**Kick-off: through-wall manipulators for small hot cells**

Radiochemistry laboratories ask us for a pair of master-slave manipulators, so that one operator outside the window can do two-handed bench work inside. Each pair is ordered for a single cell. We expect 20 pairs a year.

**Cell**
- The wall is 500 mm of concrete. Two 145 mm holes lie 560 mm apart, each with four M10 anchors on a 200 mm circle on the operator's side.
- Inside there is gamma radiation, and surfaces are washed down. Pressure is slightly below the room's, and no cell air may come through the ports.
- Parallel to the port, every straight path must cross at least 60 mm of steel, running clearances excepted.

**Work**
- Each tong handles 5 kg.
- The bench lies 1.2 m below the ports. Each tong must reach it from 300 to 1,000 mm off the wall and 300 mm to either side of its port, and lift things 200 mm clear.
- Racks at port height, up to 1.7 m from the wall, hold items up to 2 kg. The operator must not have to hold his own arms level to reach them.
- One tong is for small parts and the other for cans. Both must take 65 mm flasks.
- The operator must feel what the tong touches. A power cut must not drop a load or stop the work.

**Limits**
- A pair weighs at most 200 kg, wall fittings included.
- Build cost is at most €40,000 a pair, for a selling price near €75,000.
- We are a machine shop with a small rubber press. The press takes pieces up to 500 mm long, and we have no dipping plant. Two fitters do all the assembly, so keep the number of different difficult parts down.

---

The far corner of the bench sets the reach. I put the slave's shoulder 580 mm out from the wall. The corner is then 420 mm further out, 300 mm aside and 1,200 mm down, which is 1,306 mm away. Lifting 200 mm clear straight below the shoulder needs an arm that shortens to 1,000 mm.

**Power and arm**

Motors with force feedback would meet the reach. They would also put drives and sensors into the radiation, need backup for a power cut, and take much of the €40,000. I let the operator's hand do the work through wire ropes and rods at one to one. He feels the contact, and he also carries the 5 kg.

An arm with an elbow would sweep across the window and add a joint inside the cell. A straight telescopic arm needs only a sliding boom. With 400 mm of stroke it reaches from 948 to 1,348 mm with shut fingers. The boom is an aluminium tube, 48 mm outside and 38 mm inside. The outermost wrist ropes run 17.5 mm off its axis, so a 2 mm rope clears the bore by 0.5 mm. Two vee grooves run on four bronze rollers, which key the boom to the azimuth ring.

Every kilogram in the slave is paid for again in counterweight, so trunk, boom and wrist housings are aluminium. A 4.3 kg steel bar at 680 mm radius on the operator's side balances the slave, and a 7.3 kg sliding weight balances both booms while they hang. With the slave level, half of it is unbalanced and draws the booms in with about 36 N. A way to take off that half must be worked out.

**Nine ropes over two shoulders**

Each unit has four wrist ropes, one for grip, two for azimuth and two for the telescope. All pass over the top of both shoulders, so a swing takes up at one end what it gives at the other. In the master, the wrist ropes double back over idlers on the boom's carriage. When both booms go down together, the length stays right.

For the racks the slave must rise while the operator's hands stay low. I index it against the master in 15° steps up to 90°. Each step would free 3.9 mm of rope (15 mm radius times 15°). An eccentric on the master shaft therefore lifts a bank of jockey pulleys by half of that.

The jockey loads the shaft heavily. I estimate 800 MPa at the eccentric's pin hole with 5 kg in a level tong, and the 420 bar as bought yields near 600. The shaft is hardened, which lifts its yield to near 1,300 MPa, then ground. Fatigue at the hole has still to be calculated.

The wrist is a bevel differential. Both rope drums together tilt the tong, and against each other they twist it. A level tong with 5 kg puts about 14.5 N m on the tilt axis. Through the 36:54 gears and two drums of 15 mm radius, that is 320 N in each working rope.

At the grip, 50 N on each pad needs about 290 N at the plunger through the 17.2 mm and 48 mm crank arms. The return spring adds 41 N when shut. The trigger's 23.5 mm arm turns this into roughly 130 N of squeeze at 60 mm, which is firm, so a knob locks the trigger. The two telescope ropes hold the boom down against these pulls, with up to (2 x 320 + 330) / 2 = 485 N each. A clamp holds seven of the nine ropes, and two levers lock the swings.

**Pushing through the tube**

A 100 mm stainless tube passes through the wall on two thin bearings, and the whole tube turns for side swing. Fore swing goes through tie rods inside it. The worst case is the slave lying level and drawn right out. The payload gives 66 N m and I estimate 43 N m for the arm. The rods are then only 30 mm apart across their pull, so each carries 109 / 0.030 = 3.6 kN.

One 16 x 3.5 mm rod over the full 1,730 mm would buckle at π²EI/L² = 1.8 kN. The ropes leave no room for a thicker one. I put a relay crank inside the wall, with 800 mm rods on the master's side and 930 mm rods on the slave's. The longer ones hold about 6 kN with their slim ends counted.

**Closing the port**

The relay splits the rods into a right-hand pair and a left-hand pair, and the shielding uses that. Two steel blocks, each with a shielding length of 100 mm, sit one on each side of the crank. Each leaves open only the side where its own rods pass, and the other covers it. Ropes go through 3.2 mm holes. Outside the tube, two 35 mm steel rings fill the sleeve, and the sleeve's narrower nose covers the gap round them.

For the air barrier, one long dipped sleeve would serve either arm, but we can't dip. The press limit gives four lapped and glued sections per arm in 0.6 mm silicone, the longest 432 mm. A pressed piece keeps its shape, so each is moulded to the arm at rest: the left trunk leans 17° into the cell, the right 12.5°. The cost is seven different cores, and sleeves that don't swap sides.

The mouth is clamped to a ring that turns with the tube in a shaft seal, so side swing doesn't wring the sleeve. At the tong it ends on a cuff that slips on an O-ring. No rope crosses the barrier. The grip passes through on a polished 5 mm rod with its own seal.

**Making and fitting twenty pairs**

Master and slave share their wrist, azimuth ring, gears and boom, so each wrist part is made at least 80 times a year. That pays for drilling jigs but not for castings. Housings are milled from plate, pulleys and shafts turned, flat levers laser-cut, and spur teeth hobbed. Bearings, rod ends, levers, seals and dowels are bought. There are no cables or hoses besides the ropes.

The fitters build the master's shoulder with rods, relay and shield blocks on the bench, thread the ropes through, and slide it all into the tube. The tube then goes into the wall from the operator's side. The master's lower arm is hung next, and the sleeve's wall section drawn on. Slave and ropes follow, then the tong and the rest of the sleeve. Two screws hold the tong by its spigot.

**Check against the brief**

The model that follows lacks the changes named below, and a way to take off the sliding weight's unbalanced half. They and the answer on the racks hold up its release.

- *5 kg per tong:* missed with the tong level. I estimate 800 N on the inner side-gear bearing, against a static rating of 592 N. With the tong hanging, it is to be tested. The side gears need bronze bushes instead of ball bearings: 800 N on 8 x 5 mm is 20 MPa, which bronze bears at hand speed. Their friction must be tested for feel. The pads hold 5 kg by friction only at a coefficient of 0.5, with no margin, so smooth or wet loads need a handle or a ledge. For these, and for anything above 2.5 kg, where the margin falls below two, I must add a carrier that the fingers hold by its shape, and the arm must bear it on top of the 5 kg.
- *Bench:* met. The far corner needs 1,306 mm and even the open can tong reaches 1,341 mm. The least lift is 252 mm, straight below the shoulder.
- *Racks:* the far end is met at 1.92 m, with the slave indexed level and the operator's arms down. Items within about 1.2 m of the wall are missed, even with the arm drawn in and the tong tilted back. A shorter arm would miss the bench's far corner, so I ask the laboratories: can the racks start beyond 1.2 m? With 2 kg the wrist carries about 6.8 N m, where I estimate about 375 N on the same bearing, inside its rating. To be tested.
- *65 mm flasks:* met, both tongs open to 76 mm. The left has narrow fingers for small parts, the right broad jaws for cans.
- *Feel and power cut:* there is no supply to lose, and every motion has a lock. Whether the rope clamp holds 5 kg isn't shown yet and needs a sum and a test. Feel is to be tested. The ropes stretch: even preloaded, 4.3 m of wrist rope gives about 6 mm under full load, or 15° at the wrist. A stiffer rope must be tried. Azimuth play may reach 13 mm at a level tong.
- *No cell air through the port:* to be tested, with the sleeve at full stroke and with the arm level. The model shows no seal in the 2.5 mm gap round the steel wall sleeve, which must be grouted.
- *60 mm of steel:* met parallel to the port, with at least 70 mm outside the tube. Inside it is 100 mm, or 84 mm where a path crosses the ends of two screw holes. Slanting paths may meet only about 45 mm. The wall equals 150 mm of steel, so a hotter cell needs longer blocks. The dose behind the slanting paths must be worked out for this cell's source, and the blocks and rings lengthened if it is too high.
- *200 kg:* met by estimate, with 140 kg for the arms and wall ports, and 20 kg more for the shielding inside the ports.
- *Radiation and washing:* to be tested. The acetal cuff and boom head will embrittle first and are service parts. Both must be made of dearer PEEK, because one seals the sleeve and the other holds the boom. The wall collar is painted steel, and its paint can't readily be renewed in a hot cell, so it must become stainless.
- *Wall holes, anchors and press:* met. The sleeve is 140 mm, the flange takes the four M10 anchors, and the longest pressed piece is 432 mm.
- *€40,000:* not costed, which must be done before release. Hand power, shared master and slave parts, and bought bearings and levers serve it.

The 30 mm rope circle is tight for 2 mm rope. I use fine 7 x 49 rope and make the ropes an inspection item.

design.py (build123d, millimetres) builds the pieces and their assembly, and ends with product, the parts list, where each made piece names the folder of its shop programs. Its other words: bodies: what moves as one, the first standing still; joins: how the copies of a body hold; joints: a tree, each at 0 in the pose drawn; flexible: thin and springy; stops: copies that meet at the end of a range; loops: pins that close a linkage; couples: gears, screws, belts and cables; springs: their two ends; cables: drawn only; order: each copy with the way it comes from, and how far; show: about six seconds of the product at work; stands: false if it is held, hung or bolted down; mounted: what a wall, door or bench holds; hosted: borne by the machine named in part_of; slings: cloth or cord fast to two bodies; yearly: how many are made in a year; spec: the ratings, loads, sizes and flows of such a product; drives: what moves each axis; tools: tool points with their payload. Part 1 of 4:

FILE: design.py
"""A pair of through-wall telescopic master-slave manipulators, worked by hand through nine wire ropes and two pairs of tie rods each."""
import math
from collections import defaultdict, namedtuple
from contextlib import contextmanager

from build123d import *


# The installation. The wall's cell face is y = 0.
PORT_SPACING = 560
PORT_HEIGHT = 871.6  # above the lowest point of the arms
WALL = 500
SLAVE_OUT = 580  # wall to shoulder
MASTER_OUT = 650

# Ranges, from the arm hanging plumb and drawn in
SIDE_RANGE = (-45, 45)
FORE_RANGE = (-30, 45)
OFFSET_STEPS = range(0, 91, 15)  # the slave is indexed against the master, and works at every step until it lies level
STROKE = 400
AZIMUTH_RANGE = (-173, 173)
TILT_RANGE = (-24, 116)
TWIST_RANGE = (-180, 180)
LINK_RANGE = (-16, 31)  # tong links, shut to 76 mm open
POSES = {
    "left": dict(hand=-1, side=11.5, fore=17, out=11, azimuth=58.5, tilt=18, twist=-97, link=-15),
    "right": dict(hand=1, side=-2.5, fore=12.5, out=20, azimuth=-44, tilt=43, twist=-7, link=12),
}

# Bearings: bore, outside, width
TUBE_BEARING = (100, 125, 13)
RING_BEARING = (55, 72, 9)
HEAD_BEARING = (45, 58, 7)
PIVOT_BEARING = (12, 24, 6)
PULLEY_BEARING = (12, 18, 4)
TRUNNION_BEARING = (8, 16, 5)
GEAR_BEARING = (8, 16, 5)

# Fits, taken off the shaft or added to it
SLIP, RUN, PRESS, TIGHT = 0.02, 0.06, 0.03, 0.05
SNUG = 0.01  # k5 or M6, at a ball bearing
ON_DOWEL = 0.1  # what turns on a dowel is reamed so much over
GLAND = 0.8  # an O-ring's room, as a share of its cord
BREAK = 0.4  # lead-in chamfer
PITCH = {3: 0.5, 4: 0.7, 5: 0.8, 6: 1.0, 8: 1.25, 10: 1.5, 12: 1.75}  # ISO 261 coarse
CLEAR = {3: 3.4, 4: 4.5, 5: 5.5, 6: 6.6, 8: 9, 10: 11}  # ISO 273 medium

# Wall port
SLEEVE_D, SLEEVE_WALL, SLEEVE_PROUD, SLEEVE_SEAT = 140, 2, 30, 5
SLEEVE_NOSE_BORE, SLEEVE_NOSE_L, SLEEVE_NOSE_SPIGOT, SLEEVE_NOSE_LEAD = 130, 50, 8, 3
COLLAR_D, COLLAR_L, COLLAR_EDGE = 174, 100, 4
SHAFT_SEAL = (130, 160, 12)  # DIN 3760
SEAL_RING_PROUD = 24
SEAL_RING_LIP_D, SEAL_RING_LIP, SEAL_RING_FLOAT, SEAL_RING_GRIP_Z = 140, 3, 0.3, 92
SHAFT_SEAL_Z = COLLAR_L - SHAFT_SEAL[2]
COLLAR_SCREWS, COLLAR_SCREW_Z, COLLAR_SEAL_Z = (45, 135), 11, 23
FLANGE_D, FLANGE_T, FLANGE_BORE, ANCHOR_R = 230, 20, 135, 100
CAP_D, CAP_T, CAP_BORE, CAP_PILOT_D, CAP_PILOT_L = 170, 24, 121, 140, 4
CAP_SCREW_R, CAP_SCREWS, CAP_SINK = 77.5, (90, 210, 330), 7
SIDE_PEG_D, SIDE_PEG_Z, SIDE_STOP_R = 10, 9, 70.5
LOCK_DRUM_L, LOCK_RING_D, LOCK_RING_W, LOCK_RING_ANCHOR, LOCK_LUG, LOCK_SLIT = 40, 136, 24, 180, (34, -70), (9, 16)
RETAINER_T, RETAINER_BORE = 2, 121
CELL_BEARING_Y, LOCK_DRUM_Y = -65, WALL + FLANGE_T - CAP_PILOT_L + TUBE_BEARING[2]

# Connection tube
TUBE_D, TUBE_BORE, TUBE_SHORT = 100, 94, 110  # it ends so far short of each shoulder
TUBE_L = SLAVE_OUT + WALL + MASTER_OUT - 2 * TUBE_SHORT
TUBE_COLLAR_D, TUBE_COLLAR_L, TUBE_COLLAR_NOSE, TUBE_COLLAR_SCREW = 120, 28, 107, 22
EAR_IN, EAR_RELIEF, EAR_OUT, EAR_R, EAR_L, EAR_SCREWS = 37, 42.4, 45, 20, 188, (122, 176)
CRANK_R, CRANK_LEAN, CRANK_EYE, WEB_T = 30, -30, 9, 6
LEVEL_STOP_D, LEVEL_STOP_Y = 10, 30
RELAY_Y, RELAY_D, RELAY_PLAY = 350, 73, 0.3  # the crank in the wall that joins the master's rods to the slave's
ROD_D, ROD_SHORT, ROD_NECK = 16, 135, 66  # a rod's tube ends so far from the ball at the rocker, and from every other
ROD_TIP_D, ROD_TIP_SHORT, ROD_SOCKET = 9, 24, 30  # the slim tips pass between the pulley banks
ROD_L, SLAVE_ROD_L = WALL + MASTER_OUT - RELAY_Y - ROD_SHORT - ROD_NECK, SLAVE_OUT + RELAY_Y - 2 * ROD_NECK
ROD_END_B, ROD_END_C, ROD_END_HEAD, ROD_END_BALL, ROD_END_H = 9, 6.75, 18, 12.7, 36  # ISO 12240-4 K, M6
ROD_PIN_D, ROD_PIN_L = 6, 16  # ISO 8734 m6
ROD_PIN_HOLE = ROD_PIN_D + SNUG - PRESS

# Shield, along the tube from the relay crank
SHIELD_START, SHIELD_L, SHIELD_FLAT, SHIELD_LUG, SHIELD_PLAY, SHIELD_ROPE_HOLE = 39, 100, 7, 18, 0.2, 3.2
SHIELD_RING_D, SHIELD_RING_L, SHIELD_SCREW_SPAN = 134, 35, 70
SHIELD_MIDDLE = SHIELD_START + SHIELD_L / 2
SHIELD_SCREWS = (SHIELD_MIDDLE - SHIELD_SCREW_SPAN / 2, SHIELD_MIDDLE + SHIELD_SCREW_SPAN / 2)

# Ropes and pulleys
ROPE_D, AZIMUTH_ROPE_D, ROPE_GROOVE, ROPE_HOLE, ROPE_ANCHOR = 2, 1.5, 2.3, 2.4, 3
ROPE_R = 15  # to the rope's middle, on every pulley and drum
PULLEY_D, PULLEY_PITCH = 32.4, 4.5
AXLE_D, AXLE_CHAMFER, SPACER_D, GUARD_D, GUARD_R = 12, 0.6, 15, 3, 18.2
BANK_X = [k * PULLEY_PITCH for k in range(-2, 3)]  # four wrist lines, with the grip line between them
BANK_HALF = 11.3
TELESCOPE_X = 30.2
AZIMUTH_X = TELESCOPE_X + PULLEY_PITCH
WEB_OUT = BANK_HALF + WEB_T
OUTER_BANK_IN = 27.9
ROCKER_T, ROCKER_CHEEK_T, WELD_CHAMFER, ROD_SHIM = 4, 2.5, 1.5, 0.5
FORK_X = (BANK_HALF + ROCKER_T, OUTER_BANK_IN - ROCKER_CHEEK_T)  # the slot in which each rod end is pinned
ROD_X = sum(FORK_X) / 2

# Slave trunk. Depths are measured down from the shoulder.
TRUNK_D, TRUNK_BORE, TRUNK_TOP, TRUNK_END = 90, 86, 47, 474
SHOULDER_DECK, SHOULDER_END, TRUNK_SCREW_DEPTH = 44, 59, 53
SHOULDER_GUARD_LEAN, SHOULDER_GUARD_L = -80, 72
DECK_RELIEF_Y, DECK_RELIEF = 33, TRUNK_TOP + 0.4
FORK_STEPS = ((5, -38), (-9, -14), (-26, 12))  # the floor of the head's slot: each y holds upward from its z
QUARTERS = (45, 135, 225, 315)
FOOT_D, FOOT_TOP, FOOT_END, FOOT_SCREW_DEPTH = 98, 442, 574, 458

# Azimuth gear, with z = 0 where the drum's axis meets the boom's
AZIMUTH_DEPTH, RETURN_DEPTH = 499, 494  # the drum, and the telescope lines' return pulleys
BEVEL_MODULE, BEVEL_FACE, BEVEL_ADDENDUM, BEVEL_DEDENDUM, BACKLASH = 1.5, 5.5, 1.35, 2, 0.1
CROWN_TEETH, PINION_TEETH = 42, 20
CROWN_D, RING_TOP, AZIMUTH_PEG_Z, RING_BEARING_Z = 64, 18, 23, (28, 40)
RING_BORE, RING_BODY_D, RING_COLLAR_D, RING_LUG_R, RING_LUG_W, RING_LUG_Z, RING_END = 49, 54, 60, 38, 20, 51, 86
ROLLER_D, ROLLER_W, ROLLER_TIP, ROLLER_Y, ROLLER_Z = 16, 6, 1, 29.55, (60.5, 78)
PEG_D, CROWN_PEG_IN = 4, 25
AZIMUTH_DRUM_Z, AZIMUTH_DRUM_SEAT, DRUM_FLANGE = (33.4, 39.6), 28, 0.8
STUD_FACE, STUD_TAIL = 42.3, 6

# Boom and its head
BOOM_D, BOOM_BORE, BOOM_TOP, BOOM_VEE = 48, 38, 60, 3
BOOM_SHOULDER = 13
CIRCLIPS = {12: (11.5, 1, 1.8, 3.3, 1.7), 45: (42.5, 1.75, 4.7, 6.7, 2.5)}  # DIN 471: groove, thickness, back, lug, plier hole
HEAD_D, HEAD_END, HEAD_LIP = 85.6, 77.5, 56.4
HEAD_NOTCH_R, HEAD_NOTCH_W, HEAD_NOTCH = 40, 16, (27, 64)

# Wrist, from the tilt axis
WRIST_DEPTH, DRUM_Y, DRUM_Z = 675, 27, 36
WRIST_R, WRIST_HALF, WRIST_ROOM, WRIST_WALL, WRIST_SLOT = 32, 31, 24.5, 3, 17.5
NECK_FOOT, NECK_SEAT, NECK_TOP, NECK_HALF, NECK_PIN_Z = 62, 68, 88, 35, 78
BOOM_L = WRIST_DEPTH - NECK_SEAT - BOOM_TOP
WRIST_SCREWS, WRIST_SINK = ((DRUM_Y - 29, NECK_PIN_Z), (DRUM_Y + 29, NECK_PIN_Z), (35, 9)), 4.5
SPUR_MODULE, DRUM_TEETH, WHEEL_TEETH, SPUR_X = 1, 36, 54, (18, 24)
SIDE_TEETH, OUTPUT_TEETH = 24, 20
WRIST_BACKLASH = 0.03  # taken off every tooth of the wrist
WRIST_DRUM_X, DRUM_AXLE_HALF = (2.5, 12.8), 29
GEAR_SEAT_X = SPUR_X[1] - 2 * GEAR_BEARING[2]
SIDE_GEAR_FRONT, SIDE_GEAR_BORE, TWIST_PEG_R, TWIST_GROOVE_X = 11, 11.5, 8.5, 13
YOKE_D, YOKE_HALF, YOKE_H, YOKE_SLOT, YOKE_SLOT_END, YOKE_END, YOKE_BORE = 28, 10.5, 12, 4.4, 9.6, 59, 6
GUIDE_ROLLER_D, GUIDE_ROLLER_Y, GUIDE_ROLLER_Z, PIN_D = 12.6, 6.5, 3, 3
TRUNNION_X = (2.6, 29.2)
OUTPUT_BEARING_Z, HUB_D, HUB_END, HUB_RIB_D, HUB_SCREW_Z, HUB_SCREW_SEAT = (22, 50), 33, 86, 36, 80, 32

# Tong, along its shank from the tilt axis
CUFF_Z, CUFF_SEAT_D, CUFF_D, CUFF_NOSE_D = (54, 66, 69, 76), 50, 60, 42
CUFF_BEAD, CUFF_NECK_L = 1.4, 8.4
SPIGOT_Z = OUTPUT_BEARING_Z[1] + PIVOT_BEARING[2]
SPIGOT_FACE, SPIGOT_SEAL_Z = YOKE_END + 1.5, 72
GRIP_ROD_D, GRIP_ROD_L, GRIP_ROD_STUD, GRIP_ROD_RELIEF, GRIP_ROD_SOCKET = 5, 95, 8, 2, 16
LINE_SEAL_CORD, LINE_SEAL_D, LINE_SEAL_L, GLAND_BUSH_D, GLAND_BUSH_L = 1.5, 7.5, 2.1, 10, 5
TONG_Z, PLATE_BACK, PLATE_FRONT, PLATE_NOSE, NOSE_END = 147, 16, 30, 12, 168
NOSE_HALF, NOSE_SLOT, PLATE_T, PLATE_SEAM, SEAM_SLOT = 11, 8.6, 2, 1, (3.4, 10)
INNER_PIVOT, PIVOT_STEP, LINK_L = 23, (10, -9.5), 48
BELL_T, BELL_ARM, BELL_NOSE, BELL_CANT = 8, 17.2, 3, 7
SHEET_T, BEND_R, CHANNEL_HALF, CHANNEL_BACK, CHANNEL_WEB = 1.5, 1.5, 13.3, 6, (3, 38)
FINGER_L, FINGER_W, FINGER_TIP_W, FINGER_WAIST, FINGER_FACE, FINGER_SLOT_END, FINGER_NOTCH, FINGER_HOLE = 80, 26, 12, 14, -7.7, 24, 9, 64
JAW_L, JAW_W, JAW_T, JAW_ROOT, JAW_RAMP, JAW_NOTCH, JAW_LIP, JAW_CORNER = 78, 32, 4, 6, 27, 52, 1.2, 7
JAW_FORK, JAW_FORK_X = 19, 4
NOTCH_D = 6.4
PAD_T = 2
TONGS = {"left": dict(finger="Finger", pad="Finger pad", span=(58, 79), width=11), "right": dict(finger="Broad jaw", pad="Jaw pad", span=(7, 58), width=31)}
PLUNGER_D, PLUNGER_BACK, PLUNGER_FRONT, PLUNGER_STOP, PLUNGER_BORE_Z = 16, 17, 8, 16.5, 99
SPRING_SEAT, SPRING_D, SPRING_WIRE, SPRING_COILS, SPRING_FREE = 86, 14, 1.4, 10, 62

# Master arm
GUIDE_D, GUIDE_WALL, GUIDE_X = 25, 2, 70
PLUG_HEAD, PLUG_L, GUIDE_PROUD = 4, 13, 7
MASTER_DROP = 24  # its carriage ends so much lower than the slave's boom head, and clears the lower tie rod
CHEEK_IN, CHEEK_WING, CHEEK_T, CHEEK_HALF, CHEEK_TOP, CHEEK_SEAT, CHEEK_BOLTS = 46, 16, 42, 17, 78, 10, (-50, 50)
CARRIAGE_TOP, CARRIAGE_IDLER, LUG_T, LUG_R, ADJUSTER_AT = 56, (30, -39), 3, 9, (34, 68)
ADJUSTER_L, ADJUSTER_OUT, KEEPER_R, KEEPERS = 20, 10, 33.5, (200, 340)
TURNBUCKLE_D, TURNBUCKLE_L, TURNBUCKLE_DEPTH = 6, 56, 310
DEFLECTOR, JOCKEY, JOCKEY_PIVOT, FOOT_IDLER = (45, -5), (50, 72), (95, 78), (67, -497)
JOCKEY_LIFT, JOCKEY_EYE, JOCKEY_T = 12, 11, EAR_OUT - EAR_IN
FOOT_GUARD_LEANS, LUG_TIP_R = (120, 240), 4
ECCENTRIC_D, ECCENTRIC_RIM_D, ECCENTRIC_THROW, ECCENTRIC_LEAN, STRAP_D = 32, 36, 6.8, -104, 44
ROCKER_HUB_D, ROCKER_SPIGOT_D, CROSS_PIN_D, CROSS_PIN_X = 19, 16, 5, (WEB_OUT + OUTER_BANK_IN) / 2
BUSH = (25, 28, 21.5, 35, 1.5)  # bore, outside, length, flange, its thickness
BRACKET_TOP, BRACKET_END, BRACKET_HALF, MASTER_FOOT_TOP = HEAD_END + BUSH[4] + STROKE, 509, 22, 486
BRACKET_R, BRACKET_BOLT_DEPTH, BRACKET_SCREWS = 56, 497, (225, 315)
CROSSHEAD_Z, CROSSHEAD_T, CROSSHEAD_HALF = 600, 22, 94
OFFSET_R, OFFSET_LEAN, OFFSET_TIP, QUADRANT_R = 70, -24, 10, 79
OFFSET_PIN_TURN = 360 * (CHEEK_WING + 1.5) / PITCH[12]
STOP_PIN_D, BUFFER_D, BUFFER_L, BUFFER_ALONG = 6, 12, 8, (62, 64)
FORE_LOCK_R, SECTOR_T, SECTOR_RIM, FRICTION_T, WASHER_T = 71, 14, 11, 0.9, 1.6
SLIDER_SIZE, SLIDER_Z = (224, 78, 58), 120
WEIGHT_D, WEIGHT_HALF, WEIGHT_R, WEIGHT_ARM_W, WEIGHT_ARM_T, WEIGHT_ARM_EDGE = 55, 116, 680, 30, 8, 2
CLAMP_Y, CLAMP_L, CLAMP_X, CLAMP_Z, CLAMP_GAP, CLAMP_SCREWS = 92, 24, (11.9, FORK_X[0]), (-20, 42.5), (0.4, 17.9), (-14, -5)
SHOE_Z, LINING_X, LINING_T, CLAMP_LEVER_X = (2.1, 12.1), (-36.5, 10.2), 1.5, -18
LEVER_L, LEVER_H, LEVER_HUB, LEVER_HUB_Z, LEVER_COLLAR, LEVER_STUD, LONG_LEVER_STUD = 78, 47, 22, (8, 31), 16, 25, 40
KNOB_D, KNOB_H, KNOB_HUB, KNOB_HUB_H, KNOB_STUD = 32, 21, 12, 10, 12  # DIN 6336
LOCK_GAP = 0.3
STEM_END, STEM_TAIL_D, GRIP_FRONT, GRIP_TOP, GRIP_T = 100, 14, 122, 10.5, 20
TRIGGER_AT, TRIGGER_L, TRIGGER_BACK, TRIGGER_WEB, TRIGGER_LOCK_R = (-22, 142), 82, 7.5, (-76, -18), 30
TRIGGER_HALF, TRIGGER_EYE = GRIP_T / 2 + 0.2, (23.5, -2.5)
TRIGGER_SLOT = (-24, 30)  # the last 21 degrees stretch the line, so that a shut tong grips too

# Boots. The four sections of an arm are lapped and glued into one limp sleeve, which is clamped at the wall and the cuff, and tied on the trunk.
# One straight sleeve of dipped PVC would serve both arms; here each section is pressed in silicone, bent as it hangs
BOOT_WALL, BOOT_GLUE, BOOT_PLAY = 0.6, 0.08, 0.4
BOOT_TAIL_BORE, WRIST_NECK_BORE = TUBE_COLLAR_D + BOOT_PLAY, FOOT_D + BOOT_PLAY  # collar and foot slide out of the sleeve
LAP = 2 * BOOT_WALL + BOOT_GLUE  # what a neck adds to the diameter of its seat
BOOT_R, BOOT_RIB, BOOT_CROWN, BOOT_PITCH, NECK_L, BAND_W, BAND_T = 70.5, 7, 2, 16, 12, 8, 0.6
BOOT_RING_Y, BOOT_LAP_L, BOOT_TAIL = 200, 3, 50  # from the shoulder to where the wall bellows runs into the shoulder bellows
BOOT_MOUTH_Y = SLAVE_OUT - COLLAR_L - SEAL_RING_PROUD + NECK_L + 2
# folds: count and depth along the tube, round the bend and down the trunk; hem and tuck: depth below the shoulder, radius
ELBOWS = {"left": dict(end=69, bulge=22, slim=1, taper=8, folds=((8, 7.5), (29, 2.6)), hem=((69, 61), (77, 57.5), (72, 52.5)), tuck=(62, 50.5), neck=(60, 138)),
          "right": dict(end=184, bulge=3, slim=6, taper=3, folds=((7, 7.5), (19, 2.2), (8, 5)), hem=((186, 67), (195, 63), (190, 57)), tuck=(166, 51), neck=(164, 246))}
ELBOW_R, ELBOW_BEND, ELBOW_TAPER_L = 71, 92, 60
FILM_END, WRIST_NECK_TOPS = 558, {"left": 476, "right": FOOT_SCREW_DEPTH + 4}
FILMS = {"left": ((400, FOOT_D + 1), (FOOT_TOP, FOOT_D), (470, FOOT_D), (475, FOOT_D + 2), (490, FOOT_D + 3), (535, FOOT_D + 3)),  # depth, bore
         "right": ((257, TRUNK_D), (400, FOOT_D + 4), (500, FOOT_D + 9), (535, FOOT_D + 9))}
FILM_TIES = {"left": (462, 467), "right": (248, 253)}
TIE_WIRE = 1.6
# roll: distance beyond the last fold and radius, where the end has been pushed in over the cuff; funnel: distance along the shank, radius
WRIST_BOOTS = {"left": dict(end=(-38, -743), lean=18, leads=(55, 75), crests=(58, 62, 62, 60, 59, 62, 66, *[69] * 15), roots=[52] * 22, roll=(), funnel=()),
               "right": dict(end=(-73, -779), lean=42, leads=(85, 85), crests=(60, 66, 60, 61, 65, 68, *[70] * 11, 72), roots=(*[52] * 11, 54, 57, 60, *[62] * 4),
                             roll=((1.5, 71), (25, 63), (25, 46)), funnel=((70, 32), (56, 32)))}

DOWN, UP, EAST, WEST, NORTH, SOUTH = (0, 0, -1), (0, 0, 1), (1, 0, 0), (-1, 0, 0), (0, 1, 0), (0, -1, 0)
ORIGIN = (0, 0, 0)
ON_FLOOR = (Align.CENTER, Align.CENTER, Align.MIN)
BOTH = (-1, 1)


def sin(a):
    return math.sin(math.radians(a))


def cos(a):
    return math.cos(math.radians(a))


def polar(r, a, *rest):
    return (r * cos(a), r * sin(a), *rest)


def leaning(r, lean):
    """(y, z) at r from the shoulder, leaning from upright toward +y."""
    return (r * sin(lean), r * cos(lean))


def plunger_travel(link):
    return BELL_ARM * sin(link - BELL_CANT)


CRANKS = [leaning(s * CRANK_R, CRANK_LEAN) for s in (1, -1)]
BUFFERS = [leaning(math.hypot(along, EAR_R + BUFFER_D / 2), math.degrees(math.atan2(-along, s * (EAR_R + BUFFER_D / 2))) - swing)
           for s, along, swing in zip((1, -1), BUFFER_ALONG, FORE_RANGE)]
DEFLECTOR_GUARD = [a + b for a, b in zip(DEFLECTOR, leaning(GUARD_R, 150))]
JOCKEY_GUARD = [a + b for a, b in zip(JOCKEY, leaning(GUARD_R, 20))]
FOOT_GUARDS = [[a + b for a, b in zip(FOOT_IDLER, leaning(GUARD_R, lean))] for lean in FOOT_GUARD_LEANS]
ECCENTRIC = leaning(ECCENTRIC_THROW, ECCENTRIC_LEAN)
CHEEK_END = CARRIAGE_TOP + MASTER_DROP
PULLEY_STUD_REACH = STUD_FACE - TELESCOPE_X - PULLEY_PITCH / 2
WEIGHT_LINE_X = CROSSHEAD_HALF + STUD_FACE - TELESCOPE_X
GUIDE_ENDS = (-MASTER_DROP - BRACKET_END - GUIDE_PROUD, CROSSHEAD_Z + CROSSHEAD_T / 2 + GUIDE_PROUD)
OFFSET_STOP = leaning(CRANK_R, CRANK_LEAN + 154)
PLUNGER_RANGE = [plunger_travel(a) for a in LINK_RANGE]
TRIGGER_RATE = math.radians(TRIGGER_EYE[0])  # mm of rope a degree
TRIGGER_RANGE = (TRIGGER_SLOT[0], TRIGGER_SLOT[0] + (PLUNGER_RANGE[1] - PLUNGER_RANGE[0]) / TRIGGER_RATE)

# ---------------------------------------------------------------- features

FEATURES = defaultdict(list)  # the turned sections, rope grooves and holes of what has been built


def facing(at, way, x_dir=None):
    """The place at a point whose z runs along way."""
    return Plane(at, x_dir=x_dir, z_dir=way).location


def turned(*corners):
    """Revolves a section about z. A corner is (diameter, z), or (diameter, z, chamfer)."""
    spots = [Vector(c[0] / 2, 0, c[1]) for c in corners]
    section = []
    for k, corner in enumerate(corners):
        neighbours = (spots[k - 1], spots[(k + 1) % len(spots)])
        section += [spots[k] + (n - spots[k]).normalized() * corner[2] for n in neighbours] if len(corner) > 2 else [spots[k]]
    FEATURES["sections"].append([(p.X, p.Z) for p in section])
    revolve(Face(Wire.make_polygon(section)), Axis.Z)


def bush(d, bore, start, end, edge=BREAK):
    """A plain ring, or a pin if it has no bore, with its edges broken."""
    inner = (edge,) if bore else ()
    turned((bore, start, *inner), (d, start, edge), (d, end, edge), (bore, end, *inner))


def rope_groove(root_d):
    FEATURES["rope grooves"].append(root_d)
    with BuildSketch(Plane.XZ) as groove:
        with Locations((root_d / 2 + 2 * ROPE_GROOVE, 0)):
            SlotOverall(4 * ROPE_GROOVE, ROPE_GROOVE)
    revolve(groove.sketch, Axis.Z, mode=Mode.SUBTRACT)


def gland(d, sealed_d, z, cord):
    """The corners of an O-ring's groove in a face of diameter d, from the higher z to the lower."""
    floor, half = sealed_d + math.copysign(2 * GLAND * cord, d - sealed_d), cord / 2 + 0.3
    return (d, z + half), (floor, z + half), (floor, z - half), (d, z - half)


def hole(at, way, d, depth, kind="drill", blind=False, tip=140, spare=1):
    """A hole from a point along way; kind is drill, ream, tap, or flat for a counterbore. A blind one ends in its pilot hole and the drill's point."""
    pilot = {"tap": round((d - PITCH.get(d, 0)) * 10 + 0.1) / 10, "ream": round(d - 0.2, 1)}.get(kind, d)
    pilot_depth = depth + blind * {"tap": 3 * PITCH.get(d, 0), "ream": spare}.get(kind, 0)
    FEATURES["holes"].append(dict(at=tuple(at), way=tuple(Vector(way).normalized()), d=d, depth=depth, kind=kind, blind=blind, pilot=pilot, pilot_depth=pilot_depth))
    with Locations(facing(at, way)):
        Cylinder(d / 2, depth, align=ON_FLOOR, mode=Mode.SUBTRACT)
        if blind:
            Cylinder(pilot / 2, pilot_depth, align=ON_FLOOR, mode=Mode.SUBTRACT)
            with Locations((0, 0, pilot_depth)):
                Cone(pilot / 2, 0, pilot / 2 * cos(tip / 2) / sin(tip / 2), align=ON_FLOOR, mode=Mode.SUBTRACT)


def radial_hole(r, angle, z, *sizes, **words):
    hole(polar(r, angle, z), polar(-1, angle, 0), *sizes, **words)


def around(*circles):
    """The face inside a string laid anticlockwise round circles (x, y, r); r is 0 at a sharp corner and negative at a hollow one."""
    runs = []
    for (x0, y0, r0), (x1, y1, r1) in zip(circles, circles[1:] + circles[:1]):
        out = math.degrees(math.atan2(y1 - y0, x1 - x0) - math.acos((r0 - r1) / math.hypot(x1 - x0, y1 - y0)))
        runs.append((Vector(x0, y0) + polar(r0, out), Vector(x1, y1) + polar(r1, out)))
    edges = []
    for (start, end), (following, _) in zip(runs, runs[1:] + runs[:1]):
        edges.append(Edge.make_line(start, end))
        if (following - end).length > 1e-6:
            edges.append(Edge.make_tangent_arc(end, end - start, following))
    return Face(Wire(edges))


def disc(d):
    return Face(Wire.make_circle(d / 2))


def oblong(x0, x1, y0, y1, r=0):
    return around((x0 + r, y0 + r, r), (x1 - r, y0 + r, r), (x1 - r, y1 - r, r), (x0 + r, y1 - r, r))


def mirrored(*circles):
    """The circles of an outline's right half, followed by those of its left half."""
    return (*circles, *((-x, y, r) for x, y, r in reversed(circles) if x))


def arc_slot(r, start, end, width):
    inner, outer, mid = r - width / 2, r + width / 2, (start + end) / 2
    tips = [Vector(polar(r, a)) + polar(width / 2, a + turn) for a, turn in ((end, 90), (start, -90))]
    return Face(Wire([Edge.make_three_point_arc(polar(outer, start), polar(outer, mid), polar(outer, end)),
                      Edge.make_three_point_arc(polar(outer, end), tips[0], polar(inner, end)),
                      Edge.make_three_point_arc(polar(inner, end), polar(inner, mid), polar(inner, start)),
                      Edge.make_three_point_arc(polar(inner, start), tips[1], polar(outer, start))]))


def slab(face, start, end, plane=Plane.XY, mode=Mode.ADD):
    """Extrudes a face drawn on a plane between two heights above it."""
    extrude(plane.offset(start) * face, end - start, dir=plane.z_dir, mode=mode)


def pocket(face, start, end, plane=Plane.XY):
    slab(face, start, end, plane, Mode.SUBTRACT)


def gap_flank(module, teeth, r, backlash):
    """The point at radius r on the flank of a 20 degree involute gap that lies on the x axis."""
    involute = lambda a: math.tan(a) - a
    pitch_r = module * teeth / 2
    half = (math.pi * module / 2 + backlash) / 2 / pitch_r + involute(math.acos(min(pitch_r * cos(20) / r, 1))) - involute(math.radians(20))
    return polar(r, math.degrees(half))


def gap_outline(flank):
    """One tooth gap from three points of its flank, root to tip."""
    other = [(x, -y) for x, y in reversed(flank)]
    return Wire([Edge.make_three_point_arc(*flank), Edge.make_line(flank[2], other[0]), Edge.make_three_point_arc(*other), Edge.make_line(other[2], flank[0])])


def spur_teeth(teeth):
    gap = Face(gap_outline([gap_flank(SPUR_MODULE, teeth, SPUR_MODULE * (teeth / 2 + h), WRIST_BACKLASH) for h in (-1.25, 0, 1.2)]))
    extrude([Pos(0, 0, SPUR_X[0]) * Rot(0, 0, (k + 0.5) * 360 / teeth) * gap for k in range(teeth)], SPUR_X[1] - SPUR_X[0], dir=UP, mode=Mode.SUBTRACT)


class Bevel:
    """A straight bevel gear about z, with the apex of its pitch cone at the origin."""

    def __init__(self, teeth, mate, backlash, phase=0, run_out=1.03):
        self.teeth, self.phase, self.run_out = teeth, phase, run_out
        self.cone = math.degrees(math.atan2(teeth, mate))
        self.r, self.z = BEVEL_MODULE * teeth / 2, BEVEL_MODULE * mate / 2
        self.toe = 1 - BEVEL_FACE / math.hypot(self.r, self.z)
        self.back = Plane((self.r, 0, self.z), x_dir=(cos(self.cone), 0, -sin(self.cone)), z_dir=(sin(self.cone), 0, cos(self.cone)))
        back_r = self.r / cos(self.cone)
        spots = [gap_flank(BEVEL_MODULE, teeth / cos(self.cone), back_r + h, backlash) for h in (-BEVEL_DEDENDUM, 0, BEVEL_ADDENDUM + 0.2)]
        self.flank = [(x - back_r, y) for x, y in spots]

    def corner(self, height, share=1):
        """(diameter, z) at a height above the pitch cone and a share of the cone's length."""
        return (2 * share * (self.r + height * cos(self.cone)), share * (self.z - height * sin(self.cone)))

    def tips(self):
        return self.corner(BEVEL_ADDENDUM, self.toe), self.corner(BEVEL_ADDENDUM)

    def cut(self):
        ends = [Plane(self.back.origin * s, self.back.x_dir, self.back.z_dir) * gap_outline([(x * s, y * s) for x, y in self.flank]) for s in (self.toe - 0.1, self.run_out)]
        gap = Solid.make_loft(ends, True)
        add([Rot(0, 0, (k + self.phase) * 360 / self.teeth) * gap for k in range(self.teeth)], mode=Mode.SUBTRACT)


CROWN, PINION = Bevel(CROWN_TEETH, PINION_TEETH, BACKLASH, run_out=1.08), Bevel(PINION_TEETH, CROWN_TEETH, BACKLASH)
SIDE_BEVEL, OUTPUT_BEVEL = Bevel(SIDE_TEETH, OUTPUT_TEETH, WRIST_BACKLASH, 0.5), Bevel(OUTPUT_TEETH, SIDE_TEETH, WRIST_BACKLASH)


def channel(flanges, half, back, web):
    """Bent sheet: two flanges at z = +-half, and a web whose inner face lies at y = back, between two values of x."""
    for s, flange in zip(BOTH, flanges):
        slab(flange, s * half, s * (half + SHEET_T))
    y, z = back - BEND_R, half - BEND_R
    outer, inner = (around((y, -z - r, 0), (y + 0.001, -z, r), (y + 0.001, z, r), (y, z + r, 0)) for r in (BEND_R + SHEET_T, BEND_R))
    slab(outer - inner, *web, Plane.YZ)


# ---------------------------------------------------------------- wall port and connection tube

def make_wall_sleeve():
    with BuildPart() as sleeve:
        Cylinder(SLEEVE_D / 2, SLEEVE_PROUD + WALL + SLEEVE_SEAT - SLEEVE_NOSE_L, align=ON_FLOOR)
        Hole(SLEEVE_D / 2 - SLEEVE_WALL)
    return sleeve.part


def make_sleeve_nose():
    """The sleeve's thick cell end, which carries the collar. Its bore is a step that covers the gap round the shield rings."""
    spigot_d, end = SLEEVE_D - 2 * SLEEVE_WALL - 0.4, SLEEVE_NOSE_L + SLEEVE_NOSE_SPIGOT
    with BuildPart() as nose:
        turned((SLEEVE_NOSE_BORE, 0), (SLEEVE_D - 2, 0), (SLEEVE_D, SLEEVE_NOSE_LEAD), (SLEEVE_D, SLEEVE_NOSE_L), (spigot_d, SLEEVE_NOSE_L), (spigot_d, end, 0.6), (SLEEVE_NOSE_BORE, end))
    return nose.part


def make_wall_collar():
    """z runs from the wall into the cell. The tube's floating bearing slides in its bore, and a shaft seal in its face keeps the seal ring."""
    socket, seat, room, floor = SLEEVE_D + 0.3, TUBE_BEARING[1] + SLIP, SEAL_RING_LIP_D + 2, SHAFT_SEAL_Z - SEAL_RING_LIP - 2 * SEAL_RING_FLOAT
    with BuildPart() as collar:
        turned((socket, 0, 1), (COLLAR_D, 0, 1), (COLLAR_D, COLLAR_L, COLLAR_EDGE), (SHAFT_SEAL[1], COLLAR_L, 0.8), (SHAFT_SEAL[1], SHAFT_SEAL_Z), (room, SHAFT_SEAL_Z), (room, floor),
               (seat, floor, 1), (seat, SLEEVE_PROUD, 2), (socket, SLEEVE_PROUD), *gland(socket, SLEEVE_D, COLLAR_SEAL_Z, 3))
        for a in COLLAR_SCREWS:
            radial_hole(COLLAR_D / 2, a, COLLAR_SCREW_Z, 8, (COLLAR_D - SLEEVE_D) / 2 + 1, "tap")
    return collar.part


def make_seal_ring():
    """The boot's mouth is clamped on it. Its O-ring grips a tube collar, so the boot turns with the side swing; it stays in the wall when the tube is drawn out."""
    d, bore, lip, end = SHAFT_SEAL[0], TUBE_COLLAR_D + 0.2, SHAFT_SEAL_Z - SEAL_RING_FLOAT, COLLAR_L + SEAL_RING_PROUD
    with BuildPart() as ring:
        turned((bore, lip - SEAL_RING_LIP, 1.5), (SEAL_RING_LIP_D, lip - SEAL_RING_LIP, BREAK), (SEAL_RING_LIP_D, lip, BREAK), (d, lip), (d, end, 1.5), (bore, end, BREAK),
               *gland(bore, TUBE_COLLAR_D, SEAL_RING_GRIP_Z, 3))
    return ring.part


def make_wall_flange():
    floor, socket = FLANGE_T - CAP_PILOT_L - RETAINER_T, SLEEVE_D + 0.3
    with BuildPart() as flange:
        turned((socket, 0, 1), (FLANGE_D, 0, 1), (FLANGE_D, FLANGE_T, 2), (CAP_PILOT_D, FLANGE_T, 0.6), (CAP_PILOT_D, floor),
               (FLANGE_BORE, floor), (FLANGE_BORE, SLEEVE_SEAT), (socket, SLEEVE_SEAT))
        for a in QUARTERS:
            hole(polar(ANCHOR_R, a, FLANGE_T), DOWN, CLEAR[10], FLANGE_T)
        for a in CAP_SCREWS:
            hole(polar(CAP_SCREW_R, a, FLANGE_T), DOWN, 6, 14.6, "tap", blind=True)
    return flange.part


def make_bearing_cap():
    """It locates the tube. The side swing's peg runs in its recess, whose ends are the stops."""
    floor, pilot, corner = TUBE_BEARING[2] - CAP_PILOT_L, CAP_PILOT_D - 0.1, 2.1
    aside = SIDE_PEG_D / 2 - corner
    mouth, end = (Vector(polar(along, 90 - SIDE_RANGE[1])) + polar(off, -SIDE_RANGE[1])
                  for along, off in ((TUBE_D / 2, SIDE_PEG_D / 2), (math.sqrt((SIDE_STOP_R - corner + 0.01) ** 2 - aside ** 2), aside)))
    recess = around(*mirrored((mouth.X, mouth.Y, 0), (end.X, end.Y, corner), (0, 0, SIDE_STOP_R)))
    with BuildPart() as cap:
        turned((TUBE_BEARING[1], -CAP_PILOT_L, 0.6), (pilot, -CAP_PILOT_L, 0.6), (pilot, 0), (CAP_D, 0, 0.6), (CAP_D, CAP_T, 1),
               (CAP_BORE, CAP_T, 0.6), (CAP_BORE, floor), (TUBE_BEARING[1], floor))
        for a in CAP_SCREWS:
            hole(polar(CAP_SCREW_R, a, CAP_T), DOWN, CLEAR[6], CAP_T)
            hole(polar(CAP_SCREW_R, a, CAP_T), DOWN, 11, CAP_SINK, "flat")
        hole(polar(CAP_SCREW_R, LOCK_RING_ANCHOR, CAP_T), DOWN, 6, 13, "tap", blind=True)
        pocket(recess, floor + SIDE_PEG_Z - SIDE_PEG_D / 2 - 0.5, CAP_T)
    return cap.part


def make_lock_drum():
    """Its nose bears on the inner ring. The side swing's peg pins it to the tube."""
    with BuildPart() as drum:
        nosed_ring(LOCK_DRUM_L)
        radial_hole(TUBE_COLLAR_D / 2, 90, SIDE_PEG_Z, SIDE_PEG_D, (TUBE_COLLAR_D - TUBE_D) / 2 + 1, "ream")
    return drum.part


def make_lock_ring():
    """A slit band round the lock drum, screwed to the cap. Its lever draws it shut and holds the side swing."""
    r, (face, axis), lug, root = LOCK_RING_D / 2, LOCK_LUG, LOCK_RING_W / 2 - 2, 4.2
    reach = r + root + 0.01
    outline = around((face - 1, axis - lug + 1, 1), (face + root, -math.sqrt(reach ** 2 - (face + root) ** 2), -root), (0, 0, r),
                     (*polar(reach, LOCK_RING_ANCHOR - 11), -root), (*polar(CAP_SCREW_R, LOCK_RING_ANCHOR), CAP_D / 2 - CAP_SCREW_R), (*polar(reach, LOCK_RING_ANCHOR + 11), -root),
                     (0, 0, r), (-lug, axis, lug))
    with BuildPart() as ring:
        slab(outline - disc(TUBE_COLLAR_D + 0.1), 0, LOCK_RING_W)
        pocket(oblong(*LOCK_SLIT, 2 * axis, 0), 0, LOCK_RING_W)
        hole(polar(CAP_SCREW_R, LOCK_RING_ANCHOR, LOCK_RING_W), DOWN, CLEAR[6], LOCK_RING_W)
        hole((face, axis, LOCK_RING_W / 2), WEST, CLEAR[8], face - LOCK_SLIT[1])
        hole((LOCK_SLIT[0], axis, LOCK_RING_W / 2), WEST, 8, 18, "tap", blind=True)
    return ring.part


def make_bearing_retainer():
    with BuildPart() as ring:
        Cylinder(CAP_PILOT_D / 2 - 0.25, RETAINER_T, align=ON_FLOOR)
        Hole(RETAINER_BORE / 2)
    return ring.part


def make_connection_tube():
    wall = (TUBE_D - TUBE_BORE) / 2 + 1
    with BuildPart() as tube:
        Cylinder((TUBE_D - SLIP) / 2, TUBE_L, align=ON_FLOOR)
        Hole(TUBE_BORE / 2)
        for y in EAR_SCREWS:
            for z in (y - TUBE_SHORT, TUBE_L + TUBE_SHORT - y):
                for a in (0, 180):
                    radial_hole(TUBE_D / 2, a, z, 8.1, wall)
        for y in SHIELD_SCREWS:
            for s, a in zip(BOTH, (180, 0)):
                radial_hole(TUBE_D / 2, a, SLAVE_OUT - TUBE_SHORT + RELAY_Y + s * y, 8.1, wall)
        radial_hole(TUBE_D / 2, 90, SLAVE_OUT - TUBE_SHORT + LOCK_DRUM_Y + SIDE_PEG_Z, SIDE_PEG_D + 0.1, wall)
    return tube.part


def nosed_ring(length):
    bore = TUBE_D + 0.06
    turned((bore, 0, BREAK), (TUBE_COLLAR_NOSE, 0), (TUBE_COLLAR_NOSE, 1.5), (TUBE_COLLAR_D, 1.5, BREAK), (TUBE_COLLAR_D, length, BREAK), (bore, length, BREAK))


def make_tube_collar():
    """Three bear on inner rings with their noses, and the boot lies on the fourth."""
    with BuildPart() as collar:
        nosed_ring(TUBE_COLLAR_L)
        for a in (210, 330):
            radial_hole(TUBE_COLLAR_D / 2, a, TUBE_COLLAR_SCREW, 5, (TUBE_COLLAR_D - TUBE_D) / 2 + 0.5, "tap")
    return collar.part


def make_shield_ring():
    """Two turn with the tube, and fill the room between it and the sleeve."""
    with BuildPart() as ring:
        bush(SHIELD_RING_D, TUBE_D + 0.1, -SHIELD_RING_L / 2, SHIELD_RING_L / 2, 1)
        for a in (210, 330):
            radial_hole(SHIELD_RING_D / 2, a, 0, 8, (SHIELD_RING_D - TUBE_D) / 2 + 0.5, "tap")
    return ring.part


def make_shield_block():
    """Two overlap in the tube, each covering the side on which the rods pass the other. Its lug carries a bearing of the relay crank; z runs along the tube from there, and y is up."""
    d, end = TUBE_BORE - 2 * SHIELD_PLAY, SHIELD_START + SHIELD_L
    flat, face = -SHIELD_FLAT - SHIELD_PLAY, EAR_IN - SHIELD_PLAY  # its screws draw it off the tube's axis, against the wall
    with BuildPart() as block:
        bush(d, 0, -SHIELD_LUG, end, 1)
        pocket(oblong(-d, flat, -d, d), SHIELD_START, end)
        pocket(oblong(-d, face, -d, d), -SHIELD_LUG, SHIELD_START)
        pocket(disc(PIVOT_BEARING[1] - SNUG), face, face + PIVOT_BEARING[2], Plane.YZ)
        hole((face, 0, 0), EAST, PIVOT_BEARING[1] - 4, d / 2 - face)
        for x in (*BANK_X, TELESCOPE_X, AZIMUTH_X):
            if x > -SHIELD_FLAT:
                hole((x - SHIELD_PLAY, ROPE_R, end), DOWN, SHIELD_ROPE_HOLE, SHIELD_L)
        for z in SHIELD_SCREWS:
            radial_hole(d / 2, 0, z, 8, 11, "tap", blind=True)
    return block.part


def make_pivot_ear():
    """The shoulder axis is x, the tube's axis y. The back of its tail is curved to the tube's bore."""
    tail = TUBE_SHORT - 14
    with BuildPart() as ear:
        slab(oblong(tail, EAR_L, -EAR_R, EAR_R), EAR_IN, TUBE_D / 2, Plane.YZ)
        Cylinder(TUBE_BORE / 2, 3 * EAR_L, rotation=(90, 0, 90), mode=Mode.INTERSECT)
        slab(around((0, 0, EAR_R), (tail, -EAR_R, 0), (tail, EAR_R, 0)), EAR_IN, EAR_OUT, Plane.YZ)
        pocket(oblong(tail, TUBE_SHORT, -2 * EAR_R, 2 * EAR_R), EAR_RELIEF, TUBE_D / 2, Plane.YZ)  # the ball mill runs out here
        pocket(disc(PIVOT_BEARING[1] - SNUG), EAR_IN, EAR_IN + PIVOT_BEARING[2], Plane.YZ)
        pocket(disc(PIVOT_BEARING[1] - 4), EAR_IN, EAR_OUT, Plane.YZ)
        for y in EAR_SCREWS:
            hole((EAR_IN, y, 0), EAST, 8, TUBE_BORE / 2 - EAR_IN, "tap")
        hole((EAR_IN, FORE_LOCK_R, 0), EAST, 8, EAR_OUT - EAR_IN, "tap")
        hole((EAR_IN, LEVEL_STOP_Y, 0), EAST, LEVEL_STOP_D, EAR_OUT - EAR_IN, "ream")
        for z in CLAMP_SCREWS:
            hole((EAR_IN, CLAMP_Y, z), EAST, CLEAR[4], EAR_OUT - EAR_IN)
    return ear.part


def rod_tube(length):
    with BuildPart() as rod:
        Cylinder(ROD_D / 2, length, align=ON_FLOOR)
        Hole(ROD_TIP_D / 2)
        hole(ORIGIN, UP, ROD_TIP_D + 0.2, ROD_SOCKET)
        hole((0, 0, length), DOWN, ROD_TIP_D + 0.2, ROD_SOCKET)
    return rod.part


def make_tie_rod():
    return rod_tube(ROD_L)


def make_slave_tie_rod():
    return rod_tube(SLAVE_ROD_L)


def rod_tip(reach):
    with BuildPart() as tip:
        Cylinder(ROD_TIP_D / 2, reach + ROD_SOCKET - ROD_TIP_SHORT, align=ON_FLOOR)
        hole(ORIGIN, UP, 6, 18, "tap", blind=True)
    return tip.part


def make_rod_tip():
    return rod_tip(ROD_SHORT)


def make_short_rod_tip():
    return rod_tip(ROD_NECK)


def make_relay_crank():
    """A spool with a fork on each side: the master's rods end in one, and the slave's start in the other. The wrist lines pass between the forks."""
    bore, hub, end = AXLE_D, ROCKER_HUB_D, EAR_IN - RELAY_PLAY
    half = [corner for start, stop in ((BANK_HALF, FORK_X[0]), (FORK_X[1], OUTER_BANK_IN)) for corner in ((hub, start), (RELAY_D, start), (RELAY_D, stop), (hub, stop))]
    half += [(hub, end - 2), (SPACER_D, end), (bore, end)]
    with BuildPart() as crank:
        turned(*[(d, -z) for d, z in reversed(half)], *half)
        for s in BOTH:
            for spot in CRANKS:
                hole((*spot, s * OUTER_BANK_IN), (0, 0, -s), ROD_PIN_HOLE, OUTER_BANK_IN - BANK_HALF, "ream")
    return crank.part


def make_rope_clamp():
    """It holds seven of the nine lines, and so locks telescope, azimuth, wrist and tong at once. Drawn along the tube, with y up."""
    with BuildPart() as clamp:
        slab(oblong(-EAR_IN, CLAMP_X[1], *CLAMP_Z, 2), -CLAMP_L / 2, CLAMP_L / 2)
        pocket(oblong(-2 * EAR_IN, CLAMP_X[0], *CLAMP_GAP, 1.7), -CLAMP_L, CLAMP_L)
        hole((CLAMP_LEVER_X, CLAMP_Z[1], 0), SOUTH, 8.2, CLAMP_Z[1] - CLAMP_GAP[1])
        for y in CLAMP_SCREWS:
            hole((-EAR_IN, y, 0), EAST, 4, 10, "tap", blind=True)
    return clamp.part


def make_clamp_shoe():
    """The lever draws it up, and it pinches the lines against the clamp's upper jaw."""
    (low, high), r = SHOE_Z, 1.6
    with BuildPart() as shoe:
        slab(around((LINING_X[0], low + BREAK, BREAK), (LINING_X[1], low + r, r), (LINING_X[1], high - r, r), (LINING_X[0], high - BREAK, BREAK)), -CLAMP_L / 2, CLAMP_L / 2)
        hole((CLAMP_LEVER_X, SHOE_Z[1], 0), SOUTH, 8, SHOE_Z[1] - SHOE_Z[0], "tap")
    return shoe.part

def make_clamp_lining():
    """Hard rubber, 90 Shore A. It shares the lever's force among lines of unequal thickness."""
    with BuildPart() as strip:
        slab(oblong(*LINING_X, -CLAMP_L / 2, CLAMP_L / 2, 1), 0, LINING_T)
        pocket(Pos(CLAMP_LEVER_X, 0) * disc(CLEAR[8]), 0, LINING_T)
    return strip.part


# ---------------------------------------------------------------- pulleys, axles and spacers

def make_pulley():
    with BuildPart() as pulley:
        bush(PULLEY_D, PULLEY_BEARING[1] - SNUG, -PULLEY_BEARING[2] / 2, PULLEY_BEARING[2] / 2, 0.3)
        rope_groove(2 * ROPE_R - ROPE_D)
    return pulley.part


def axle(half, *cross_pins):
    """A cross pin is (diameter, distance from the middle, angle), and has its like toward the other end."""
    with BuildPart() as pin:
        bush(AXLE_D - SLIP, 0, -half, half, AXLE_CHAMFER)
        for d, z, angle in cross_pins:
            for s in BOTH:
                radial_hole(AXLE_D / 2, angle, s * z, d, AXLE_D, "ream")
    return pin.part


def clipped_end(face):
    """The corners of an axle's end, with a DIN 471 groove just beyond the face that its circlip keeps."""
    d, (groove, ring, *_) = AXLE_D - SLIP, CIRCLIPS[AXLE_D]
    return [(d, face + 0.1), (groove, face + 0.1), (groove, face + ring + 0.2), (d, face + ring + 0.2), (d, face + 3, AXLE_CHAMFER), (0, face + 3)]


def clipped_axle(half, thread=None):
    d, end = AXLE_D - SLIP, clipped_end(half)
    with BuildPart() as pin:
        turned(*[(size, -z, *edge) for size, z, *edge in reversed(end)], *end)
        if thread:
            radial_hole(d / 2, 90, 0, thread, d, "tap")
    return pin.part


def make_slave_shaft():
    """One carries the slave's shoulder, and one the relay crank."""
    return clipped_axle(EAR_IN + PIVOT_BEARING[2])


def make_master_shaft():
    """It is hardened, and turns with the slave. Rocker, eccentric and both weight arms are pinned to it."""
    return axle(WEIGHT_HALF + WEIGHT_ARM_T + 3, (CROSS_PIN_D, CROSS_PIN_X, 90 - ECCENTRIC_LEAN), (PEG_D, WEIGHT_HALF + WEIGHT_ARM_T / 2, 0))


def make_deflector_shaft():
    """One carries the deflector pulleys, and one the jockey's levers."""
    return axle(CHEEK_IN + CHEEK_SEAT, (PEG_D, EAR_IN + JOCKEY_T / 2, 0))


def make_jockey_axle():
    return axle(CHEEK_IN - 0.3)


def make_drum_axle():
    return axle(DRUM_AXLE_HALF)


def make_carriage_axle():
    return clipped_axle(BANK_HALF + LUG_T)


def make_foot_axle():
    return clipped_axle(BRACKET_HALF)


def make_trigger_barrel():
    return clipped_axle(TRIGGER_HALF + SHEET_T, 5)


def spacer(length):
    with BuildPart() as sleeve:
        bush(SPACER_D, AXLE_D + 0.1, 0, length, 0.2)
    return sleeve.part


def make_short_spacer():
    return spacer(OUTER_BANK_IN - WEB_OUT)


def make_middle_spacer():
    return spacer(OUTER_BANK_IN - BANK_HALF)


def make_end_spacer():
    return spacer(CHEEK_IN - EAR_IN)


def make_cheek_spacer():
    return spacer(CHEEK_IN - EAR_IN - PIVOT_BEARING[2])


def stud(reach, *end):
    """Its tail, below z = 0, is pressed into a wall."""
    with BuildPart() as pin:
        turned((0, -STUD_TAIL), (SPACER_D + TIGHT, -STUD_TAIL, BREAK), (SPACER_D + TIGHT, reach, 0.6), (AXLE_D - SLIP, reach), *end)
    return pin.part


def make_pulley_stud():
    return stud(PULLEY_STUD_REACH, *clipped_end(PULLEY_STUD_REACH + PULLEY_PITCH))


def make_drum_stud():
    reach = STUD_FACE - AZIMUTH_DRUM_SEAT - PULLEY_BEARING[2] / 2 - 1.5 * PULLEY_PITCH
    end = reach + 2 * PULLEY_PITCH
    return stud(reach, (AXLE_D - SLIP, end, BREAK), (0, end))


def guard(length):
    """A rod across a pulley bank, so close to the rims that a slack rope can't leave its groove."""
    with BuildPart() as rod:
        Cylinder(GUARD_D / 2, length)
    return rod.part


def make_shoulder_rope_guard():
    return guard(SHOULDER_GUARD_L)


def make_master_rope_guard():
    return guard(2 * CHEEK_IN + CHEEK_WING)


def make_jockey_rope_guard():
    return guard(2 * EAR_OUT)


def make_foot_rope_guard():
    return guard(2 * BRACKET_HALF)


def make_carriage_rope_guard():
    return guard(2 * (BANK_HALF + LUG_T))


# ---------------------------------------------------------------- slave trunk

def make_shoulder_head():
    """A plug in the trunk tube, with two webs that carry the shaft. The thick web is slotted, and is the fork for both tie rods."""
    plug = HEAD_D
    with BuildPart() as head:
        turned((0, -SHOULDER_END), (plug, -SHOULDER_END, 0.6), (plug, -TRUNK_TOP), (TRUNK_D, -TRUNK_TOP), (TRUNK_D, -SHOULDER_DECK), (0, -SHOULDER_DECK))
        web = around((CRANKS[0][0] - CRANK_EYE, -SHOULDER_DECK, 0), (CRANKS[1][0] + CRANK_EYE, -SHOULDER_DECK, 0), (*CRANKS[1], CRANK_EYE), (0, 0, 14), (*CRANKS[0], CRANK_EYE))
        for s, outside in zip(BOTH, (OUTER_BANK_IN, WEB_OUT)):
            slab(web, s * BANK_HALF, s * outside, Plane.YZ)
            hole((s * (TELESCOPE_X + 2.5), -ROPE_R - 1, -SHOULDER_END), UP, 9, SHOULDER_END - SHOULDER_DECK)
        for y, z in FORK_STEPS:
            pocket(oblong(-FORK_X[1], -FORK_X[0], z, TRUNK_D, 4.5), -y, -TRUNK_D, Plane.XZ)
        pocket(oblong(-BANK_HALF + 0.1, BANK_HALF - 0.1, -ROPE_R - 7, -ROPE_R + 10, 3.5), -SHOULDER_END, -SHOULDER_DECK)
        pocket(oblong(-TRUNK_D, TRUNK_D, DECK_RELIEF_Y, TRUNK_D), -DECK_RELIEF, -SHOULDER_DECK)  # room for the lower tie rod
        hole((-OUTER_BANK_IN, 0, 0), EAST, AXLE_D, OUTER_BANK_IN + WEB_OUT, "ream")
        for s, outside in zip(BOTH, (OUTER_BANK_IN, WEB_OUT)):
            hole((s * outside, *leaning(GUARD_R, SHOULDER_GUARD_LEAN)), (-s, 0, 0), GUARD_D + 0.1, outside - BANK_HALF)
        for crank in CRANKS:
            hole((-OUTER_BANK_IN, *crank), EAST, ROD_PIN_HOLE, OUTER_BANK_IN - BANK_HALF, "ream")
        for a in QUARTERS:
            radial_hole(plug / 2, a, -TRUNK_SCREW_DEPTH, 4, 8, "tap", blind=True)
    return head.part


def make_trunk_tube():
    length, wall = TRUNK_END - TRUNK_TOP, (TRUNK_D - TRUNK_BORE) / 2 + 1
    with BuildPart() as tube:
        Cylinder(TRUNK_D / 2, length, align=ON_FLOOR)
        Hole(TRUNK_BORE / 2)
        for a in QUARTERS:
            radial_hole(TRUNK_D / 2, a, TRUNK_END - TRUNK_SCREW_DEPTH, CLEAR[4], wall)
            radial_hole(TRUNK_D / 2, a, TRUNK_END - FOOT_SCREW_DEPTH, 4.2, wall)
    return tube.part


def foot_body(*top):
    """z runs down. Two bearing seats for the azimuth ring, and holes for the drum's stud and the stop peg."""
    end, seat, rib = FOOT_END - AZIMUTH_DEPTH, RING_BEARING[1] - SNUG, RING_BEARING[1] - 4
    first, second = RING_BEARING_Z
    turned(*top, (FOOT_D, end, 1), (TRUNK_BORE, end, 1), (TRUNK_BORE, second + RING_BEARING[2]), (seat, second + RING_BEARING[2], 0.6), (seat, second), (rib, second),
           (rib, first + RING_BEARING[2]), (seat, first + RING_BEARING[2]), (seat, first, 0.6), (TRUNK_BORE, first))
    radial_hole(FOOT_D / 2, 90, 0, SPACER_D, 7, "ream")
    radial_hole(FOOT_D / 2, 270, AZIMUTH_PEG_Z, PEG_D, 7, "ream")


def make_slave_foot():
    top, floor, socket = FOOT_TOP - AZIMUTH_DEPTH, TRUNK_END - AZIMUTH_DEPTH, TRUNK_D + 0.2
    with BuildPart() as foot:
        foot_body((TRUNK_BORE, floor, 0.6), (socket, floor), (socket, top, 0.6), (FOOT_D, top, 2))
        for a in (0, 180):
            radial_hole(FOOT_D / 2, a, RETURN_DEPTH - AZIMUTH_DEPTH, SPACER_D, 7, "ream")
            radial_hole(FOOT_D / 2, a + 90, HEAD_END + STROKE + PEG_D / 2 - AZIMUTH_DEPTH, PEG_D, 7, "ream")
        for a in QUARTERS:
            radial_hole(FOOT_D / 2, a, FOOT_SCREW_DEPTH - AZIMUTH_DEPTH, 4, 5, "tap")
    return foot.part


def make_boom_head():
    """It slides in the trunk without turning, and the telescope lines pull its lip down on the bearing."""
    top, end, floor = BOOM_TOP - SHOULDER_END, BOOM_TOP - HEAD_END, HEAD_BEARING[2] - BOOM_SHOULDER
    seat = HEAD_BEARING[1] - TIGHT
    with BuildPart() as head:
        turned((seat, end, 0.6), (HEAD_D, end, 1), (HEAD_D, top, 1), (HEAD_LIP, top, BREAK), (HEAD_LIP, floor), (seat, floor))
        pocket(arc_slot(HEAD_NOTCH_R, -HEAD_NOTCH[1], -HEAD_NOTCH[0], HEAD_NOTCH_W), end, top)
        pocket(arc_slot(HEAD_NOTCH_R, 180 + HEAD_NOTCH[0], 180 + HEAD_NOTCH[1], HEAD_NOTCH_W), end, top)
        for s in BOTH:
            hole((s * TELESCOPE_X, ROPE_R, top), DOWN, ROPE_HOLE, top - end)
            hole((s * TELESCOPE_X, ROPE_R, top), DOWN, 5, 5, "flat")  # for the line's swaged ball
    return head.part


# ---------------------------------------------------------------- azimuth and telescope, the same in master and slave

def make_azimuth_ring():
    """z runs down. Each lug holds two vee rollers that key the boom and let it slide."""
    shoulder = RING_BEARING_Z[1] + RING_BEARING[2]
    root = 4.5
    x = RING_LUG_W / 2 + root
    y = math.sqrt((RING_BODY_D / 2 + root + 0.01) ** 2 - x ** 2)
    with BuildPart() as ring:
        turned((RING_BORE, RING_TOP, BREAK), (RING_BEARING[0], RING_TOP, 0.6), (RING_BEARING[0], shoulder), (RING_COLLAR_D, shoulder), (RING_COLLAR_D, RING_LUG_Z),
               (2 * RING_LUG_R, RING_LUG_Z), (2 * RING_LUG_R, RING_END, BREAK), (RING_BORE, RING_END, BREAK))
        for turn in (0, 180):
            flank = around((x - root, -50, 0), (50, -50, 0), (50, 50, 0), (x - root, 50, 0), (x, y, root), (0, 0, -RING_BODY_D / 2), (x, -y, root))
            pocket(Rot(0, 0, turn) * flank, RING_LUG_Z + 4, RING_END)
        pocket(oblong(-ROLLER_W / 2 - 0.1, ROLLER_W / 2 + 0.1, RING_LUG_Z + 0.5, RING_END + 5, 2.6), -50, 50, Plane.XZ)
        for s in BOTH:
            for z in ROLLER_Z:
                hole((RING_LUG_W / 2 + 0.2, s * ROLLER_Y, z), WEST, PEG_D, RING_LUG_W + 0.4, "ream")
        radial_hole(RING_BEARING[0] / 2, 90, AZIMUTH_PEG_Z, PEG_D, 4, "ream")
    return ring.part


def make_vee_roller():
    rim = ROLLER_D - ROLLER_W + ROLLER_TIP
    with BuildPart() as roller:
        turned((PEG_D + ON_DOWEL, -ROLLER_W / 2), (rim, -ROLLER_W / 2), (ROLLER_D, -ROLLER_TIP / 2), (ROLLER_D, ROLLER_TIP / 2), (rim, ROLLER_W / 2), (PEG_D + ON_DOWEL, ROLLER_W / 2))
    return roller.part
